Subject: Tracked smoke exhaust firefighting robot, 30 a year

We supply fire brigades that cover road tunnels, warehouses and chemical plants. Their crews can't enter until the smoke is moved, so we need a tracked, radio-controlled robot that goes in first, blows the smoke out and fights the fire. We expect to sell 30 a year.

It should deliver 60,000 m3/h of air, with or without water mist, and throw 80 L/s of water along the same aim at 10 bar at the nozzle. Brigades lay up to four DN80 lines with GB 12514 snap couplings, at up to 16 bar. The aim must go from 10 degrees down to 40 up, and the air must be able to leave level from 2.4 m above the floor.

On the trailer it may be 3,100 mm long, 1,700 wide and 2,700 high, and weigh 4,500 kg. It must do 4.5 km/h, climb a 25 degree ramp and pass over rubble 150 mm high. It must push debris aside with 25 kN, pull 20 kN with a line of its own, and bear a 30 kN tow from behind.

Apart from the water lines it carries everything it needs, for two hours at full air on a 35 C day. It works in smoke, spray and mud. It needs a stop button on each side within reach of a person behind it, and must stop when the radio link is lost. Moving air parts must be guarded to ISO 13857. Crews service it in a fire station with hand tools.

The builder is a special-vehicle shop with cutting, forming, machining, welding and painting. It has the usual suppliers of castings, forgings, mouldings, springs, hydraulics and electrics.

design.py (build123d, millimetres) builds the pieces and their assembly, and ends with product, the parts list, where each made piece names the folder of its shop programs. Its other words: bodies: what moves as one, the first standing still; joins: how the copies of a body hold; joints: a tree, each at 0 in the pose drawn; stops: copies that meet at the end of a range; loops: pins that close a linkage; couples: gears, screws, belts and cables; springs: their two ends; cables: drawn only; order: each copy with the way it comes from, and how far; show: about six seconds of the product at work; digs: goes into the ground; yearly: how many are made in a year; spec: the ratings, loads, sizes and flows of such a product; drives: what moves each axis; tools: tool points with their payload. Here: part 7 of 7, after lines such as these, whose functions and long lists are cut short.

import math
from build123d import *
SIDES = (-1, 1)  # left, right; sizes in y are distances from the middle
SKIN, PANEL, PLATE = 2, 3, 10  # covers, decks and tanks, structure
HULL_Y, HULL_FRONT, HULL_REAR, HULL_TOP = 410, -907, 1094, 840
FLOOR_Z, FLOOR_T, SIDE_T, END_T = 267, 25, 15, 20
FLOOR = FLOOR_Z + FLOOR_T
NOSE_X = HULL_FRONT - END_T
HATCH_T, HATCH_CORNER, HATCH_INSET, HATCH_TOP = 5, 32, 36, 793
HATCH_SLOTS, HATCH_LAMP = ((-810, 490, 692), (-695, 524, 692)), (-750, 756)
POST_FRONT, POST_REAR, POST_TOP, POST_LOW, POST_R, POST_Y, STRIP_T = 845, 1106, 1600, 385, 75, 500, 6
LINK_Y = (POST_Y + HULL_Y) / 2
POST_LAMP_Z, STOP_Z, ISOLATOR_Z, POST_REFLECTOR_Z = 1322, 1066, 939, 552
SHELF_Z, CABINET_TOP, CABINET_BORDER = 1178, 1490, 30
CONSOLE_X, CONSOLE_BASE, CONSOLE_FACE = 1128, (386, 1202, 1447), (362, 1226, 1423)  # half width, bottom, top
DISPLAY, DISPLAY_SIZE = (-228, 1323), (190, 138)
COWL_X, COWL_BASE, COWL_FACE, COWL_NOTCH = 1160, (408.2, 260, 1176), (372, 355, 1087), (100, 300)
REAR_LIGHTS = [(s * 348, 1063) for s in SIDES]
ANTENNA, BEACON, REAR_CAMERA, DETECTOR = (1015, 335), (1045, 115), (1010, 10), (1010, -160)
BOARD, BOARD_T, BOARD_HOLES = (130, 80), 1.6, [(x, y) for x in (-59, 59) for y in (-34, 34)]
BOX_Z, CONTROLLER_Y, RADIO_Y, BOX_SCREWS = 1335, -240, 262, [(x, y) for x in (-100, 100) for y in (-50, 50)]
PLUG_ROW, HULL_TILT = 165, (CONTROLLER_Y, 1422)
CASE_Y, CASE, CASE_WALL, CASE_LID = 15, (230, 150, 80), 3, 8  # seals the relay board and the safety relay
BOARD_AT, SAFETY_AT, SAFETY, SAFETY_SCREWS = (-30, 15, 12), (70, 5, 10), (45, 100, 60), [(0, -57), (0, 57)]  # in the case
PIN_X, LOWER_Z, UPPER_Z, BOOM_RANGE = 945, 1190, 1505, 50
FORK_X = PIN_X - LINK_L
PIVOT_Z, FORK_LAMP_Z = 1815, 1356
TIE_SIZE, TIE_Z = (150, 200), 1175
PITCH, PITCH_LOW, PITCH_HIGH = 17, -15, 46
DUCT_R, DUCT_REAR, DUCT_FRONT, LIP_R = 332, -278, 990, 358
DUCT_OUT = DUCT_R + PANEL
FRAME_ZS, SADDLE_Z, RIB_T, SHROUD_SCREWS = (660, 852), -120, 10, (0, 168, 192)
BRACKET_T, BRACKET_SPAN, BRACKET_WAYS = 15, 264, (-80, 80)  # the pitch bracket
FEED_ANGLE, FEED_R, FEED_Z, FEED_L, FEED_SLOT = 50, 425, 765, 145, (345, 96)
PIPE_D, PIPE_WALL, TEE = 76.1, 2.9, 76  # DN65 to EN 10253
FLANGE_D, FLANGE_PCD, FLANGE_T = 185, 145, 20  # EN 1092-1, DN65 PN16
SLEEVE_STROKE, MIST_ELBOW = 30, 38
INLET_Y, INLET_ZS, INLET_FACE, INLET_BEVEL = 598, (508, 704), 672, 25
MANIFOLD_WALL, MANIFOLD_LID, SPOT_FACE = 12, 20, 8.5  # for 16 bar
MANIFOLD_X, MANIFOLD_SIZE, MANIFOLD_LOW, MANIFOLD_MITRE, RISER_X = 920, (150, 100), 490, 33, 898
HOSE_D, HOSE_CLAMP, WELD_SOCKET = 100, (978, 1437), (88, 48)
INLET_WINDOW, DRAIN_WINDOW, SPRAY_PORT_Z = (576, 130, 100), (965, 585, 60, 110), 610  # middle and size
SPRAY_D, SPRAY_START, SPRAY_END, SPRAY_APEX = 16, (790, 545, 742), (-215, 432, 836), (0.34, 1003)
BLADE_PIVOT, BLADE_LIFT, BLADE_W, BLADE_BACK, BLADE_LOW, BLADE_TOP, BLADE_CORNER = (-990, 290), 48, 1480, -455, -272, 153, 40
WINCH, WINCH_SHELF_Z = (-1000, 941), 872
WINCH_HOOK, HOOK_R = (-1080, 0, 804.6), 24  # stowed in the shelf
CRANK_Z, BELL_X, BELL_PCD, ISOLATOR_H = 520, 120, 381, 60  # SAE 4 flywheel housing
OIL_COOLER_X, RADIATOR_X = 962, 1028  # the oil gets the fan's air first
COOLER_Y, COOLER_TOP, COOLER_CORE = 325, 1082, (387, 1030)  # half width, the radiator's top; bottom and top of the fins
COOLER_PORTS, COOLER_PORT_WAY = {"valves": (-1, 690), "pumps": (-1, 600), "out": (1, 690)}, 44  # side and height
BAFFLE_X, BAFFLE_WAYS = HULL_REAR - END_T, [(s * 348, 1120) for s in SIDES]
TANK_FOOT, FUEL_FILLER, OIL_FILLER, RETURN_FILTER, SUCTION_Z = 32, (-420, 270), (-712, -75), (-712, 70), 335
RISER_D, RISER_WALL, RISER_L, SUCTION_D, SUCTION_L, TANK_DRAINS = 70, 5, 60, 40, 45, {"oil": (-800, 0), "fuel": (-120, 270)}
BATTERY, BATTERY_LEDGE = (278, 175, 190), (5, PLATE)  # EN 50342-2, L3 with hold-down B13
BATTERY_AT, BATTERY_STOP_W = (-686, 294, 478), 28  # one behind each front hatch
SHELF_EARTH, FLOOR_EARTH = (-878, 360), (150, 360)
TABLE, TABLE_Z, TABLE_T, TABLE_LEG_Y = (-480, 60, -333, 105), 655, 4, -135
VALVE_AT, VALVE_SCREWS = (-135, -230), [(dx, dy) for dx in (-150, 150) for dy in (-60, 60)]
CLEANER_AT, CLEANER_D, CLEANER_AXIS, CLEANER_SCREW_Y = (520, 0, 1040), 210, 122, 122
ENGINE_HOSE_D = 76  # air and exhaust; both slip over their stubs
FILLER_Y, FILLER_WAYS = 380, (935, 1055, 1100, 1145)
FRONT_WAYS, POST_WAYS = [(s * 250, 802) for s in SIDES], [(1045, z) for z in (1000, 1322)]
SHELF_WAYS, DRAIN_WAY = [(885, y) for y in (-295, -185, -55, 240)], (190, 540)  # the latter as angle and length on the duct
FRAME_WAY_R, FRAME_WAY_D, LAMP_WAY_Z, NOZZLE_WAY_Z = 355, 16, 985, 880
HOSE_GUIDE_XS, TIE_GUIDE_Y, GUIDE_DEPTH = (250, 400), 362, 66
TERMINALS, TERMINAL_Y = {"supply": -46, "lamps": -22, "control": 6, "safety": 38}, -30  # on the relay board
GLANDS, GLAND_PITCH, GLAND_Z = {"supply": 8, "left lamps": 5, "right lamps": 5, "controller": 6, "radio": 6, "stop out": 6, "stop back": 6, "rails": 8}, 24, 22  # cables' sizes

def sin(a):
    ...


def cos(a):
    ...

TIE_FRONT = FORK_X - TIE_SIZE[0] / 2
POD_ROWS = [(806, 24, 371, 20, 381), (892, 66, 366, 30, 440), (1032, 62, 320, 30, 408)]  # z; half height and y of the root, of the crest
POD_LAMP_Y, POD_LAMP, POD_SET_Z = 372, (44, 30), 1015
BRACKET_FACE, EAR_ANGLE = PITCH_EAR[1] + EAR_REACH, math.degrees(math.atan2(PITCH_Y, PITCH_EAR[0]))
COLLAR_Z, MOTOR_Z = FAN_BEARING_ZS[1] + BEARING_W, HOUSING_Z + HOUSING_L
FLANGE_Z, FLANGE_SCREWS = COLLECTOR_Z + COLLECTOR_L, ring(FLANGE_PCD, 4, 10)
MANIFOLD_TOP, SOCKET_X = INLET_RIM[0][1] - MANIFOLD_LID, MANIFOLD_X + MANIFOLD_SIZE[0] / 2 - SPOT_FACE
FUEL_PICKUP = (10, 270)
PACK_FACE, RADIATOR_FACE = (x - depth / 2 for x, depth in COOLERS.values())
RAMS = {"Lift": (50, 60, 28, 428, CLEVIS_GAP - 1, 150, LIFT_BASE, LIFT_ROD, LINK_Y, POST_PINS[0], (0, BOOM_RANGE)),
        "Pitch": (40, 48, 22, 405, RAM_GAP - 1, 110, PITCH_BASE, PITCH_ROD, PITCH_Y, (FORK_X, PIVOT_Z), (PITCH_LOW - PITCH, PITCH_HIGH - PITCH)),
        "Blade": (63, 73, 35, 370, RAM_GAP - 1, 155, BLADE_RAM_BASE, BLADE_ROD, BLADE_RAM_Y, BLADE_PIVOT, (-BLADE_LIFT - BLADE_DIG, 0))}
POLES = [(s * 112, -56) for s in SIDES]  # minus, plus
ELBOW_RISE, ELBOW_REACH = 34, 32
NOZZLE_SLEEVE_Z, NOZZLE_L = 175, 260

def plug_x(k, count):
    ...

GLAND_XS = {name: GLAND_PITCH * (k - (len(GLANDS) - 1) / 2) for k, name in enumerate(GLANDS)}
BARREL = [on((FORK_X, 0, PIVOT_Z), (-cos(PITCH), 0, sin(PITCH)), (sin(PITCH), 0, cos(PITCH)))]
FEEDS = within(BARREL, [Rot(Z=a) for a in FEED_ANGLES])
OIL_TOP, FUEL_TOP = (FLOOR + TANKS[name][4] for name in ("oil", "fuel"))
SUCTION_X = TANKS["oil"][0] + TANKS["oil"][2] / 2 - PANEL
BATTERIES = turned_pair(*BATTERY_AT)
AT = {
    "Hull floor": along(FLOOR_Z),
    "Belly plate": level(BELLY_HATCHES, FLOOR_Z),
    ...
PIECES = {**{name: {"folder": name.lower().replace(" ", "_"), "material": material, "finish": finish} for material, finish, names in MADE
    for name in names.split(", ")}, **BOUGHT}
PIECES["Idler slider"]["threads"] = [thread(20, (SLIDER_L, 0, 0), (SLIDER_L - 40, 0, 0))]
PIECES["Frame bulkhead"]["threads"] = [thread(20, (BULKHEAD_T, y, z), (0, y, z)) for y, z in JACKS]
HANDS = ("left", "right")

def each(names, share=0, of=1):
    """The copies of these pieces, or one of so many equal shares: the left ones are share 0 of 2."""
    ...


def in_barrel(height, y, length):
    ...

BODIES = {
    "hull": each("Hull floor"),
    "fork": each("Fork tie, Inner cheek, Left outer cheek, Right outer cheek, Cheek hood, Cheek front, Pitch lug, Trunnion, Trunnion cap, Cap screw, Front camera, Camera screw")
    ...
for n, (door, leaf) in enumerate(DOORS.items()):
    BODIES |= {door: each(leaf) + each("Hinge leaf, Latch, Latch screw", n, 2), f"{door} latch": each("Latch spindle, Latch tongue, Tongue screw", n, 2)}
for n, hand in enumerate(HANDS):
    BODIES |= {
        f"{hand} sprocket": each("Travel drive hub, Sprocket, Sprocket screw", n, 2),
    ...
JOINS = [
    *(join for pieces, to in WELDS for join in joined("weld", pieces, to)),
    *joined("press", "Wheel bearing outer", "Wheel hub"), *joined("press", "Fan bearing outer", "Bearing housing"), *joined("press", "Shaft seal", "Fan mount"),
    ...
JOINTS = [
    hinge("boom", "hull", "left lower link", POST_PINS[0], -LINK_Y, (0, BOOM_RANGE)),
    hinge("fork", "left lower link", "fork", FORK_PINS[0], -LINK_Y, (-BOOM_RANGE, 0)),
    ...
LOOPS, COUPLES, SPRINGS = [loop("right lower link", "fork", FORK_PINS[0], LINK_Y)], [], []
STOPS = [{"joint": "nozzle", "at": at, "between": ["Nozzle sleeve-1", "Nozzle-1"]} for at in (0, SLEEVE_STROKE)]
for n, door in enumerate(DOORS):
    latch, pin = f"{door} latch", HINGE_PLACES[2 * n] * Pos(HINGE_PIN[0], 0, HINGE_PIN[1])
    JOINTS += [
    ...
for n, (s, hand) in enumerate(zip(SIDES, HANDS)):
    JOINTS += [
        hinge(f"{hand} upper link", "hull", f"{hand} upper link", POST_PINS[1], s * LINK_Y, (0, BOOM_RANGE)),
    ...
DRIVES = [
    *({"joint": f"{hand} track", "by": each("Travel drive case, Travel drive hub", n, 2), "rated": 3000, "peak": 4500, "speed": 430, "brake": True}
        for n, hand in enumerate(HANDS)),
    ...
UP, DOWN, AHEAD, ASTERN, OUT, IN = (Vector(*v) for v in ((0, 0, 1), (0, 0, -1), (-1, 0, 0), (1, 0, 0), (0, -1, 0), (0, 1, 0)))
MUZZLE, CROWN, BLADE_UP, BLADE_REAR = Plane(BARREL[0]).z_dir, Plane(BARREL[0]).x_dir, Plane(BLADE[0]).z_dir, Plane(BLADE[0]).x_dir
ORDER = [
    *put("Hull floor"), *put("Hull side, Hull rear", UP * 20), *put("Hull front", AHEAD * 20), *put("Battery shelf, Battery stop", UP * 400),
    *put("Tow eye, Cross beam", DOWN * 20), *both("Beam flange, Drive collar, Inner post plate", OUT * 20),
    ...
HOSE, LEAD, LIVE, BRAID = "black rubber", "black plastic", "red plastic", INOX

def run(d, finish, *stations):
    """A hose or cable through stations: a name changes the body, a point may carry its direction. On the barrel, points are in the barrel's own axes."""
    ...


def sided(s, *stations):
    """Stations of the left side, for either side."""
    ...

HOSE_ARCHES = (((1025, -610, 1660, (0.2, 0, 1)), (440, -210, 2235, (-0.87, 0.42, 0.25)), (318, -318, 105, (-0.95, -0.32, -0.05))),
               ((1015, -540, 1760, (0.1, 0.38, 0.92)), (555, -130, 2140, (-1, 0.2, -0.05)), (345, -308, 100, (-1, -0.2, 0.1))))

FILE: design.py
def water_hose(s):
    """From the riser through the post's clamp, in an arch to the feed pipe. It is 2400 long beyond the clamp, where the boom at its highest
    with the barrel at its lowest takes 2290; with the boom down, the slack lies in a bow toward the middle."""
    rise, crown, fall = HOSE_ARCHES[s > 0]
    union = (FEED_R * cos(FEED_ANGLE), -FEED_R * sin(FEED_ANGLE), FEED_Z - TEE - FEED_L - 38, MUZZLE)
    return run(HOSE_D, BRAID, *sided(s, (RISER_X, -INLET_Y, MANIFOLD_TOP + MANIFOLD_LID + SKIN + 38, UP), (HOSE_CLAMP[0], -INLET_Y, HOSE_CLAMP[1], (0.18, 0, 1)),
                                     rise, f"{HANDS[s > 0]} upper link", crown, "barrel", fall, union))


def filler_way(k, dz=0, side=1, dy=0):
    """Forward through a post filler."""
    return POST_FRONT, side * FILLER_Y + dy, FILLER_WAYS[k] + dz, AHEAD


def along_link(y, z, sag):
    """Hangs in a loop from the post, long enough for the boom at its highest, and runs on through the link's guides."""
    rear, front = HOSE_GUIDE_XS[::-1]
    return "right lower link", (625, y, sag, AHEAD), (rear, y, LOWER_Z + z, (-1, 0, 0.25)), (front, y, LOWER_Z + z, (-1, 0, -0.25))


def round_fork(y, x, sag):
    """Dips under the fork's pin and rises in a quarter circle through the tie's guide."""
    return "fork", (x + TIE_Z - 20 - sag, y, sag, AHEAD), (x, y, TIE_Z - 20, UP), (x, y, TIE_Z + 20, UP)


def fan_hose(k):
    """Behind the trunnion it bows out by what the barrel takes up at its steepest."""
    lower, elbow = 40 * k, AT["Pipe elbow"][k]
    mouth = (BARREL[0].inverse() * elbow * Pos(ELBOW_REACH, 0, ELBOW_RISE)).position
    return run(28, HOSE, (-310 + 1.5 * lower, 88, 565 - lower / 4, (1, 0.7, 0.5)), (-190 + lower, 140, 650 - lower / 2), (65, 142, 760 - lower), (175, 200, 800 - lower),
               (300, 330, 790 - lower), (520, 372, 775 - lower, ASTERN),
               (850, 376, 775 - lower, ASTERN), (1010 + lower, FILLER_Y, 950, UP), filler_way(2 + k), *along_link(FILLER_Y, 32 * k - 8, 955 + lower),
               (132 - 28 * k, FILLER_Y, 1088 + 16 * k, (-1, 0, -1.7)), *round_fork(FILLER_Y, 32 * k - 163, 1000 + 32 * k),
               "barrel", (-325 + 0.6 * lower, 372, -260 - lower), (-262 + 0.7 * lower, 250 + 0.7 * lower, -20),
               (-322 + lower / 2, 150 + lower, 125), (-372 + lower / 3, 55 + 2 * lower, 290 + lower), (*mouth, -Plane(elbow).x_dir))


def fan_drain():
    """The motor's case drain. It goes in with the cartridge, is led round the pod's mouth with a hook through the outlet guard, and follows the fan's hoses to the fan pump's case."""
    angle, z = DRAIN_WAY
    way = (DUCT_R * cos(angle), DUCT_R * sin(angle), z, CROWN * -cos(angle) + IN * -sin(angle))
    return run(12, HOSE, (-330, 79, CRANK_Z + 79, (0, 1, 1)), (-275, 133, 668), (30, 138, 806), (160, 228, 848), (312, 336, 856), (530, 363, 846, ASTERN), (825, 345, 835, ASTERN),
               (968, 352, 990, UP), filler_way(1, dy=-10.4), "right lower link", (610, 358, 895, AHEAD), *along_link(370, -30, 895)[2:],
               (150, 357, 1125, (-1, 0, -0.5)), (60, 357, 1075, (-1, 0, -0.4)), "fork", (-67, 352, 1055, AHEAD), *round_fork(340, -168, 1055)[2:],
               "barrel", (-354, 328, -245), (-291, 229, -12), (-344, 100, 130), (-368, -10, 325),
               (-372, -64, 498, MUZZLE), way, (-200, -42, 615), (-85, -15, 676, CROWN), (-25, 0, MOTOR_Z + 160, -MUZZLE))


def cooler_port(name, way=1):
    s, z = COOLER_PORTS[name]
    return OIL_COOLER_X, s * COOLER_Y, z, (0, -s * way, 0)


def travel_hose(s, k):
    start, dz = (20, -125)[s > 0] - 45 * k, 30 * k
    return run(24, HOSE, *sided(s, (start - 40, -104, 450 + 2 * dz, (1, -1, -0.4)), (start - 5, -120, 410 + 2.2 * dz), (55, -119, 340 + 1.3 * dz), (105, -140, 314 + dz),
        (175, -235, 312 + dz), (275, -345, 312 + dz), (450 - 2 * dz, -358, 318 + dz, ASTERN), (545 - 2 * dz, -358, 466, UP)))


def ram_port(name, s, side, along=30):
    """On a cylinder's valve block, entered from the left (-1) or the right (1)."""
    _, d, _, _, _, valve, *_ = RAMS[name]
    return f"{HANDS[s > 0]} {name.lower()} cylinder", (*(AT[f"{name} cylinder"][s > 0] * Pos(side * 18, d / 2 + 16, valve + along)).position, (0, -side, 0))


def valve_port(section, dy=0):
    return VALVE_AT[0] + 54 * (section - 2), VALVE_AT[1] + dy, TABLE_Z + 110, UP


def in_case(u, v, w, way):
    return POST_FRONT + w, CASE_Y + u, BOX_Z + v, way


def terminal(name, way=DOWN, dy=0):
    return in_case(BOARD_AT[0] + TERMINALS[name] + dy, BOARD_AT[1] - BOARD[1] / 2, BOARD_AT[2] + 6, way)


def safety_terminal(dy, way=DOWN):
    return in_case(SAFETY_AT[0] + dy, SAFETY_AT[1] - SAFETY[1] / 2, SAFETY_AT[2] + 20, way)


def gland(name, way=DOWN):
    """Through one of the case's glands."""
    return [in_case(GLAND_XS[name], -CASE[1] / 2 + v, GLAND_Z, way) for v in (6, -21)][::-int(way.Z)]


def plug(k, way=DOWN, dy=0):
    """On the controller: 0 valves, 1 supply and cabinet, 2 engine and boom."""
    return POST_FRONT + 22, CONTROLLER_Y + plug_x(k, 3) + dy, BOX_Z - 85, way


def radio(k, way=DOWN):
    """0 supply, 1 CAN, 2 and 3 video, 4 and 5 the stop loop."""
    return POST_FRONT + 22, RADIO_Y + plug_x(k, 6), BOX_Z - 85, way


def behind_switch(s, z, dy=0, dz=0, way=ASTERN, depth=46):
    return POST_REAR - depth, s * LINK_Y + dy, z + dz, way


def shelf_way(k, dx=0, dy=0, way=DOWN):
    return SHELF_WAYS[k][0] + dx, SHELF_WAYS[k][1] + dy, SHELF_Z - STRIP_T / 2, way


def post_way(s, k, dx=0, dz=0, way=1):
    return POST_WAYS[k][0] + dx, s * (HULL_Y + PLATE / 2), POST_WAYS[k][1] + dz, (0, s * way, 0)


def left_trunk(y, z):
    """Forward under the left sill."""
    return (760, -y, z, AHEAD), (150, -y, z, AHEAD)


def pole(battery, k, way=UP):
    return *(BATTERIES[battery] * Pos(*POLES[k], BATTERY[2])).position, way


def fuse(x):
    return *(AT["Main fuse"][0] * Pos(x, 0, 42)).position, UP

def front_way(s, dy=0, dz=0):
    return NOSE_X + END_T / 2, FRONT_WAYS[s > 0][0] + dy, FRONT_WAYS[s > 0][1] + dz, AHEAD


def under_shroud(s):
    """From the right trunnion to one side, and on through the bracket and the frames."""
    over = {1: [(100, 350, 75), (90, 344, 190)], -1: [(106, 340, 75), (135, 328, 140), (252, 252, 185), (356, 0, 195), (252, -252, 205), (115, -337, 235)]}[s]
    way = FRAME_WAY_R * cos(BRACKET_WAYS[1]), s * FRAME_WAY_R * sin(BRACKET_WAYS[1]), BRACKET_FACE + BRACKET_T / 2, MUZZLE
    return *over, way, *((0, s * FRAME_WAY_R, z, MUZZLE) for z in FRAME_ZS)


def lamp_lead(s):
    return run(5, LEAD, "barrel", (90, 353 + 3 * s, 30, MUZZLE), *under_shroud(s), (4, s * 342, 960), (0, s * 347, LAMP_WAY_Z), (0, s * 364, POD_ROWS[-1][0] - POD_LAMP[1]))


def to_roof(unit, dy=0):
    return (unit[0], unit[1] + dy, 1420, UP), (unit[0], unit[1] + dy, CABINET_TOP, UP)


def rear_lamp_lead(s):
    """On from a post's lamp to the rear light below it."""
    return run(5, LEAD, (POST_REAR, s * LINK_Y, POST_LAMP_Z - 3, AHEAD), post_way(s, 1, 9, -2, -1), (1000, s * 330, 1290), (905, (-60, 250)[s > 0], 1235),
               shelf_way((2, 3)[s > 0], dy=12), (925, (-70, 275)[s > 0], 1140), (1020, s * 335, 1122), (BAFFLE_X, *BAFFLE_WAYS[s > 0], ASTERN),
               (COWL_X - 14, *REAR_LIGHTS[s > 0], ASTERN))


HOSES = [
    *(water_hose(s) for s in SIDES),
    *(run(14, BRAID, *sided(s, (MANIFOLD_X - MANIFOLD_SIZE[0] / 2 - 14, -INLET_Y, SPRAY_PORT_Z + 26, UP), (828, -565, 695),
        (SPRAY_START[0], -SPRAY_START[1], SPRAY_START[2], (-1, 0.1, 0.75)))) for s in SIDES),
    run(50, HOSE, (SUCTION_X + SUCTION_L, 0, SUCTION_Z, ASTERN), (-400, 0, CRANK_Z - 63, UP)),  # suction
    run(16, HOSE, (-400, -62, CRANK_Z + 10, OUT), (-440, -116, 570), (-510, -112, 665, UP), (-440, -190, 735),
        (VALVE_AT[0] - 134, VALVE_AT[1], 735, ASTERN)),  # service pump to valves
    # through the oil cooler: the valves' return, 24 L/min, and the flushing oil of the three closed loops, 70 L/min
    run(20, HOSE, (VALVE_AT[0] + 134, VALVE_AT[1], 700, ASTERN), (200, -335, 700), (780, -360, 690, ASTERN), (900, -383, 690, ASTERN), cooler_port("valves")),
    run(28, HOSE, (78, -104, 545, OUT), (88, -220, 555), (190, -325, 575), (400, -278, 590, ASTERN), (630, -278, 590, ASTERN), (890, -379, 600, ASTERN), cooler_port("pumps")),
    run(28, HOSE, cooler_port("out", -1), (890, 379, 688, AHEAD), (700, 345, 690), (315, 308, 670), (205, 258, 738), (50, 200, 848, AHEAD),
        (-450, 170, 845, AHEAD), (RETURN_FILTER[0] + 50, RETURN_FILTER[1], OIL_TOP + 38, AHEAD)),
    *(travel_hose(s, k) for s in SIDES for k in (0, 1)), fan_hose(0), fan_hose(1), fan_drain(),
    # twin lines to the cylinders
    run(14, HOSE, valve_port(4, -20), (50, -300, 822), (200, -350, 810, ASTERN), (POST_FRONT, -FILLER_Y + 14, 810, ASTERN), (905, -372, 872, UP), filler_way(0, side=-1),
        *ram_port("Lift", -1, 1)),
    run(14, HOSE, valve_port(4, 20), (-10, -170, 920), (25, 0, 975), (60, 220, 930), (200, 335, 835), (500, 350, 815, ASTERN), (POST_FRONT, 366, 815, ASTERN),
        (900, 372, 870, UP), filler_way(0, -7), *ram_port("Lift", 1, -1)),
    run(14, HOSE, valve_port(3, 20), (-45, -185, 840), (-10, -120, 970), (15, 60, 1015), (90, 280, 950), (260, 322, 905), (700, 322, 915, ASTERN), (875, 326, 962),
        (925, 370, 1020), filler_way(1, -8), *along_link(FILLER_Y + 16, -28, 900),
        (110, 404, 1110), "fork", (-70, 332, 1112), (-190, 325, 1050, AHEAD), (-310, 310, 1050, AHEAD), (-390, 300, 1110), (-420, 300, 1230, UP),
        *ram_port("Pitch", 1, -1)),
    run(14, HOSE, "right pitch cylinder", (*ram_port("Pitch", 1, -1, 60)[1][:3], OUT), "fork", (-350, 200, 1290, OUT), (-350, -200, 1290, OUT),
        *ram_port("Pitch", -1, 1)),
    run(14, HOSE, valve_port(0, -20), (-320, -290, 815, AHEAD), (-720, -310, 805, AHEAD), front_way(-1), (-995, -250, 720), *ram_port("Blade", -1, -1)),
    run(14, HOSE, valve_port(0, 20), (-330, -205, 825), (-550, -165, 830), (-615, -50, 820), (-620, 110, 818), (-690, 225, 815), (-800, 250, 791, AHEAD),
        front_way(1, dz=-11), (-995, 250, 720), *ram_port("Blade", 1, 1)),
    run(7, "steel", (WINCH[0], -50, WINCH[1] + 47, AHEAD), (WINCH_HOOK[0], -75, 880, DOWN), (WINCH_HOOK[0], -40, 755, IN), (*WINCH_HOOK, UP)),  # the winch rope's end
    # engine: fuel and its return, air, insulated exhaust, coolant
    run(14, HOSE, (*FUEL_PICKUP, FLOOR + 25, UP), (*FUEL_PICKUP, FUEL_TOP, UP), (52, 270, 866, ASTERN), (98, 270, 810, DOWN), (98, 265, 480, DOWN), (85, 160, 390, OUT),
        (85, -160, 390, OUT),
        (130, -270, 480), (240, -270, 680), (330, -215, 720, ASTERN)),
    run(ENGINE_HOSE_D, HOSE, (CLEANER_AT[0] - 200, 0, CLEANER_AT[2] + CLEANER_AXIS, AHEAD), (215, 110, 1165, IN), (325, 220, 1170, ASTERN), (560, 225, 1180, ASTERN),
        (665, 225, 1075, DOWN), (570, 205, 965, (-1, -0.25, -0.25))),
    run(ENGINE_HOSE_D, BRAID, (400, 205, 970, AHEAD), (205, 175, 960), (130, 50, 820), (0, 0, TABLE_Z + 85, AHEAD)),
    run(36, HOSE, (790, 0, 935, (1, 0, 1)), (860, 0, 1030), (915, 0, 1056, ASTERN), (RADIATOR_FACE, 0, 1056, ASTERN)),
    run(36, HOSE, (820, 100, 440, DOWN), (900, 90, 357, ASTERN), (RADIATOR_FACE, 90, 357, ASTERN)),
]

# Supply rails, all 24 V from two 12 V 70 Ah batteries in series and the engine's 55 A alternator, through the fuses on the battery and the isolator:
#   power    250 A fuse   starter; winch motor (90 A, with its own contactor), on 35 mm2 cables that return through the hull
#   board    30 A fuse    the relay board; this lead and all beyond it carry their own return core
#   lamps    2.4 A, F1    by relay K1, which the controller switches: beacon, post lamps and rear lights, in two chains
#   control  3.6 A, F2    controller and radio, and through them display, cameras, gas detector, three inclinometers, front marker lamps and work lamps
#   stop     0.2 A, F3    the safety relay. Each of its two channels runs through a contact of both stop buttons and of the radio's watchdog;
#                         after a stop it stays off until it is reset from the transmitter or the display
#   outputs  F4 to F6, each through a contact of the safety relay to one group of the controller's outputs:
#            4.6 A        travel pumps (2 x 1.2 A; their brakes set by spring without pressure), fan pump (1.2 A), fuel solenoid (1 A)
#            4.6 A        boom, pitch and blade valves (1.2 A each), winch contactor (1 A)
#            4.5 A        nozzle actuator (2 A), monitor and mist valves (1 A each; they shut without power), start relay (0.5 A)
# One CAN bus joins radio, controller, display, gas detector and inclinometers; boom and pitch are read against the hull's inclinometer.
# The fan and the engine's own loads take 78 of its 90 kW; when the tracks or the boom ask for more, the controller turns the fan down.
LEADS = [
    run(12, LEAD, pole(1, 0), (-620, 372, 730, AHEAD), (-820, 378, 735, AHEAD), (-878, 372, 650, DOWN), (*SHELF_EARTH, BATTERY_AT[2] + 8, DOWN)),  # earth
    run(12, LEAD, (230, 225, 570, (-1, 0.6, 0)), (165, 330, 480), (*FLOOR_EARTH, FLOOR + 8, DOWN)),  # the engine's earth
    run(12, LIVE, pole(1, 1), (-840, 320, 715), (-888, 215, 715, OUT), (-888, -215, 715, OUT), (-840, -320, 715), pole(0, 0, DOWN)),
    run(12, LIVE, fuse(-32), (-540, -372, 735, ASTERN), (30, -378, 730, ASTERN), (900, -378, 730, ASTERN), (1030, -360, 900), post_way(-1, 0, -7, -3), (1000, -460, 975),
        (995, -455, 935), behind_switch(-1, ISOLATOR_Z, dz=-13, depth=69)),
    run(8, LIVE, fuse(-60), (-560, -372, 752, ASTERN), (30, -378, 745, ASTERN), (890, -378, 745, ASTERN), (1045, -372, 920), post_way(-1, 0, 0, -11), (1025, -465, 975),
        behind_switch(-1, ISOLATOR_Z, -16, depth=57)),
    run(12, LIVE, behind_switch(-1, ISOLATOR_Z, dz=13, way=AHEAD, depth=69), (1022, -450, 980), post_way(-1, 0, 7, -3, -1), (1010, -335, 1085), (900, -235, 1115),
        (780, 150, 1060), (680, 290, 780), (470, 230, 610, AHEAD)),  # to the starter
    run(10, LIVE, (690, -205, 800, AHEAD), (640, -270, 880), (620, -150, 1010), (790, -120, 1060), (800, 120, 1030), (700, 270, 800), (470, 230, 625, AHEAD)),  # alternator
    run(12, LIVE, (230, 215, 625, (-1, 0.3, 1)), (150, 320, 760), (30, 330, 845, AHEAD), (-450, 330, 845, AHEAD), (-780, 250, 825), front_way(1, -9, 6),
        (-990, 225, WINCH[1] - 43, UP)),  # on to the winch
    run(12, LEAD, (*SHELF_EARTH, BATTERY_AT[2] + 8, (0, -1, 1)), (-880, 320, 560), (-850, 290, 760, UP), front_way(1, 9, 6), (-990, 245, WINCH[1] - 43, UP)),  # and back
    run(6, LEAD, (150, -335, 770, AHEAD), (-250, -345, 790), (-750, -290, 845), (-870, -120, 858, IN), (-870, 120, 858, IN), (-865, 250, 780), front_way(1, 14, -8),
        (-1005, 258, WINCH[1] - 43, UP)),  # the winch's contactor
    run(8, LIVE, behind_switch(-1, ISOLATOR_Z, 16, way=AHEAD, depth=57), (1030, -442, 975), post_way(-1, 0, 0, 9, -1), (1000, -360, 1075), (955, -285, 1143), (915, -110, 1135),
        shelf_way(2, dy=-12, way=UP), *gland("supply", UP), terminal("supply", UP)),
    # the stop loop, four cores
    run(8, LIVE, terminal("safety"), in_case(30, -45, 40, None), in_case(SAFETY_AT[0] - SAFETY[0] / 2, -20, 45, IN)),
    run(6, LEAD, safety_terminal(-16), *gland("stop out"), (900, 20, 1205, (0.3, -1, 0)), (1000, -330, 1300), post_way(-1, 1, dz=-7), (1034, -455, 1270), (1028, -455, 1115),
        behind_switch(-1, STOP_Z, 6)),
    run(6, LEAD, behind_switch(-1, STOP_Z, -6, way=AHEAD), (1022, -465, 1110), (1020, -465, 1280), post_way(-1, 1, -7, 0, -1), (1060, -300, 1400, IN),
        (1060, 300, 1400, IN), post_way(1, 1, -7), (1020, 465, 1280), (1022, 465, 1110), behind_switch(1, STOP_Z, 6)),
    run(6, LEAD, behind_switch(1, STOP_Z, -6, way=AHEAD), (1028, 455, 1115), (1034, 455, 1270), post_way(1, 1, 0, -7, -1), (950, 350, 1215), radio(5, UP)),
    run(6, LEAD, radio(4), (880, 260, 1198, OUT), (880, 115, 1198, OUT), *gland("stop back", UP), safety_terminal(-6, UP)),
    run(8, LIVE, safety_terminal(14), *gland("rails"), (912, 50, 1202, OUT), (915, -180, 1202, OUT), plug(1, UP, 16)),  # the outputs' rails, the reset and its feedback
    # supply and signals in the cabinet
    run(6, LEAD, terminal("control", dy=-5), *gland("controller"), (895, -40, 1207, OUT), (900, -195, 1210, OUT), plug(1, UP, 8)),
    run(6, LEAD, terminal("control", dy=8), *gland("radio"), (890, 70, 1210, IN), (890, 160, 1215, IN), radio(0, UP)),
    run(6, LEAD, radio(1), (925, 170, 1205, OUT), (935, -180, 1205, OUT), plug(1, UP)),  # CAN, from the radio to the controller
    run(6, LEAD, plug(1, dy=-8), (910, -250, 1210), (1010, -235, 1280), (CONSOLE_X - 40, *DISPLAY, ASTERN)),
    run(5, LEAD, plug(1, dy=-16), (905, -260, 1235), (915, -290, 1380), (POST_FRONT + 11, HULL_TILT[0] - 30, HULL_TILT[1], IN)),
    run(6, LEAD, plug(2, dy=17), (915, -165, 1225), (985, -160, 1320), *to_roof(DETECTOR)),
    run(6, LEAD, radio(3), (930, 250, 1215), (995, 60, 1310), *to_roof(REAR_CAMERA)),
    run(6, LEAD, radio(2), (902, 200, 1194, OUT), (902, -110, 1194, OUT), shelf_way(1, 6, 14)),  # the front camera's video, out of the boom's loom
    *(run(5, LEAD, (POST_FRONT + 40, RADIO_Y + s * 50, BOX_Z + 65, UP), (950, s * 200 + 100, 1425), (ANTENNA[0], s * ANTENNA[1], CABINET_TOP - 16, UP)) for s in SIDES),
    run(5, LEAD, terminal("lamps", dy=-5), *gland("left lamps"), (920, -90, 1215), (1010, -340, 1330), post_way(-1, 1, 4, 6), (POST_REAR, -LINK_Y, POST_LAMP_Z + 3, ASTERN)),
    run(5, LEAD, terminal("lamps", dy=5), *gland("right lamps"), (920, 0, 1215), (1010, 80, 1310), *to_roof(BEACON, -3)),
    run(5, LEAD, (BEACON[0], BEACON[1] + 3, CABINET_TOP, DOWN), (1045, 200, 1420), post_way(1, 1, 4, 6), (POST_REAR, LINK_Y, POST_LAMP_Z + 3, ASTERN)),
    rear_lamp_lead(-1), rear_lamp_lead(1),
    run(14, LEAD, plug(0, dy=-8), shelf_way(0, -8, -8), (860, -315, 950), *left_trunk(335, 770),
        (VALVE_AT[0] + 129, VALVE_AT[1] - 75, TABLE_Z + 65, AHEAD)),  # valves
    run(10, LEAD, plug(0, dy=8), shelf_way(0, -8, 10), (850, -295, 950), *left_trunk(310, 760), (85, -170, 700), (75, -60, CRANK_Z + 104, DOWN)),  # pumps
    run(10, LEAD, plug(2, dy=-10), shelf_way(1, -8, -8), (780, -230, 1020), (560, -230, 900), (450, -200, 790, DOWN)),  # engine
    run(6, LEAD, (420, -200, 790, UP), (300, -225, 830), (212, -130, 750), (212, 130, 730), (285, 205, 735),
        (335, 200, 672, DOWN)),  # on to the start relay, well below the exhaust
    run(5, LEAD, plug(0), shelf_way(0, 10), (870, -315, 930), (830, -320, 845), *left_trunk(380, 830), (-300, -370, 780), (-690, -365, 760),
        (HATCH_LAMP[0], -HULL_Y - HATCH_T, HATCH_LAMP[1], OUT)),
    run(5, LEAD, (-690, -365, 760, AHEAD), (-850, -320, 835), (-885, -200, 840, IN), (-885, 200, 840, IN), (-850, 320, 850), (-790, 365, 770),
        (HATCH_LAMP[0], HULL_Y + HATCH_T, HATCH_LAMP[1], IN)),
    # the boom's loom: to the link's inclinometer, the fork's camera and lamps, then the barrel
    run(14, LEAD, plug(2, dy=5), shelf_way(1, 6, 4), (880, -110, 1090), (915, 250, 1115), (905, 360, 1085), filler_way(1, 8), *along_link(412, 0, 915)[:-1],
        (375, 412, LOWER_Z, AHEAD)),
    run(12, LEAD, "right lower link", (315, 412, LOWER_Z, AHEAD), (HOSE_GUIDE_XS[0], 412, LOWER_Z, AHEAD), "fork", (120, 424, 1080), (0, 400, 1112), (-145, 345, TIE_Z, UP),
        (-135, 350, 1270), "barrel", (-275, 380, -310), (-200, 295, -20), (-130, 322, 110), (0, 350, 145), (95, 348, 110), (104, 348, 65, -MUZZLE), (90, 350, 30, -MUZZLE)),
    run(6, LEAD, "fork", (-135, 350, 1270, (-1, 0, 1)), (-230, 340, 1283), (-300, 160, 1281, OUT), (-340, 90, 1270), (TIE_FRONT - 30, 30, TIE_Z, OUT)),
    *(run(5, LEAD, "fork", (-230, 340, 1283, AHEAD), *[(-262, y, 1278, OUT) for y in (280, -350) if s < 0], (FORK_X, s * 388, 1320, UP),
          (FORK_X, s * (HULL_Y + PLATE / 2), FORK_LAMP_Z, (0, s, 0)),
          (FORK_X, s * POST_Y, FORK_LAMP_Z, (0, s, 0))) for s in SIDES),
    lamp_lead(-1), lamp_lead(1),
    run(7, LEAD, "barrel", (90, 344, 30, MUZZLE), *under_shroud(-1), (0, -DUCT_OUT, NOZZLE_WAY_Z, IN), (30, -180, 915), (62, -65, 930, IN)),  # to the nozzle
    run(5, LEAD, "barrel", (-68, -96, FLANGE_Z + FLANGE_T + 80, (-1, -1.4, 0)), (-130, -85, 915), (-140, -36, FEED_Z + 70, IN)),  # on to the mist valve
]

NOZZLE_TIP = in_barrel(0, 0, FLANGE_Z + FLANGE_T + NOZZLE_L)
# At the inlets. Both sides feed one collector with 40 to 45 L/s each; from it one valve opens the monitor (80 L/s) and one the mist ring (10 L/s).
# With any inlet charged, both manifolds are under pressure, and the sprays on both sides run.
WATER_BAR = 16
product = {
    "name": "Tracked smoke-exhaust firefighting robot", "yearly": 30, "pieces": PIECES, "bodies": BODIES, "joins": JOINS,
    "joints": JOINTS, "stops": STOPS, "loops": LOOPS, "couples": COUPLES, "springs": SPRINGS, "drives": DRIVES, "cables": HOSES + LEADS, "order": ORDER,
    "tools": [{"on": "Nozzle-1", "at": NOZZLE_TIP, "payload_kg": 40}],  # the water in the head and its hoses
    "digs": each("Wear edge, Edge screw, Left mouldboard, Right mouldboard, Blade sole, Blade end, Blade back"),
    "show": [
        {"move": {"blade": -BLADE_LIFT}, "seconds": 1},
        {"move": {"left track": -240, "right track": -240}, "seconds": 1.5, "steady": True},
        {"move": {"boom": BOOM_RANGE, "pitch": PITCH_LOW - PITCH, "blade": 0}, "seconds": 2},
        {"move": {"fan": -1440, "nozzle": SLEEVE_STROKE, "pitch": PITCH_HIGH - PITCH}, "seconds": 2, "steady": True},
        {"move": {"fan": -2160, "nozzle": 0, "boom": 0, "pitch": 0}, "seconds": 1.5},
    ],
    "spec": {
        "size": [2750, 1545, 2440], "grams": 4_000_000, "volts": 24,  # the mass is an estimate
        "loads": [
            {"on": "Blade back-1", "newtons": 25000, "way": list(BLADE_REAR)}, {"on": "Nozzle-1", "newtons": 3600, "way": list(-MUZZLE)},
            {"on": "Winch-1", "newtons": 20000, "way": list(AHEAD)}, {"on": "Line lug-1", "newtons": 20000, "way": list(AHEAD)}, {"on": "Tow eye-1", "newtons": 30000, "way": list(ASTERN)}, {"in": "Manifold-1", "bar": WATER_BAR},
        ],
        "flows": [  # of the left side; the right is its mirror image
            {"of": "water", "bar": WATER_BAR, "in": [SOCKET_X + 158, -INLET_Y, INLET_ZS[0]], "out": [RISER_X, -INLET_Y, MANIFOLD_TOP + 50], "bore": 55},
            {"of": "water", "bar": WATER_BAR, "in": list((FEEDS[0] * Pos(FEED_R, 0, FEED_Z - TEE - FEED_L - 30)).position),
                "out": in_barrel(0, 0, FLANGE_Z + FLANGE_T + 30), "bore": 55},
        ],
    },
}
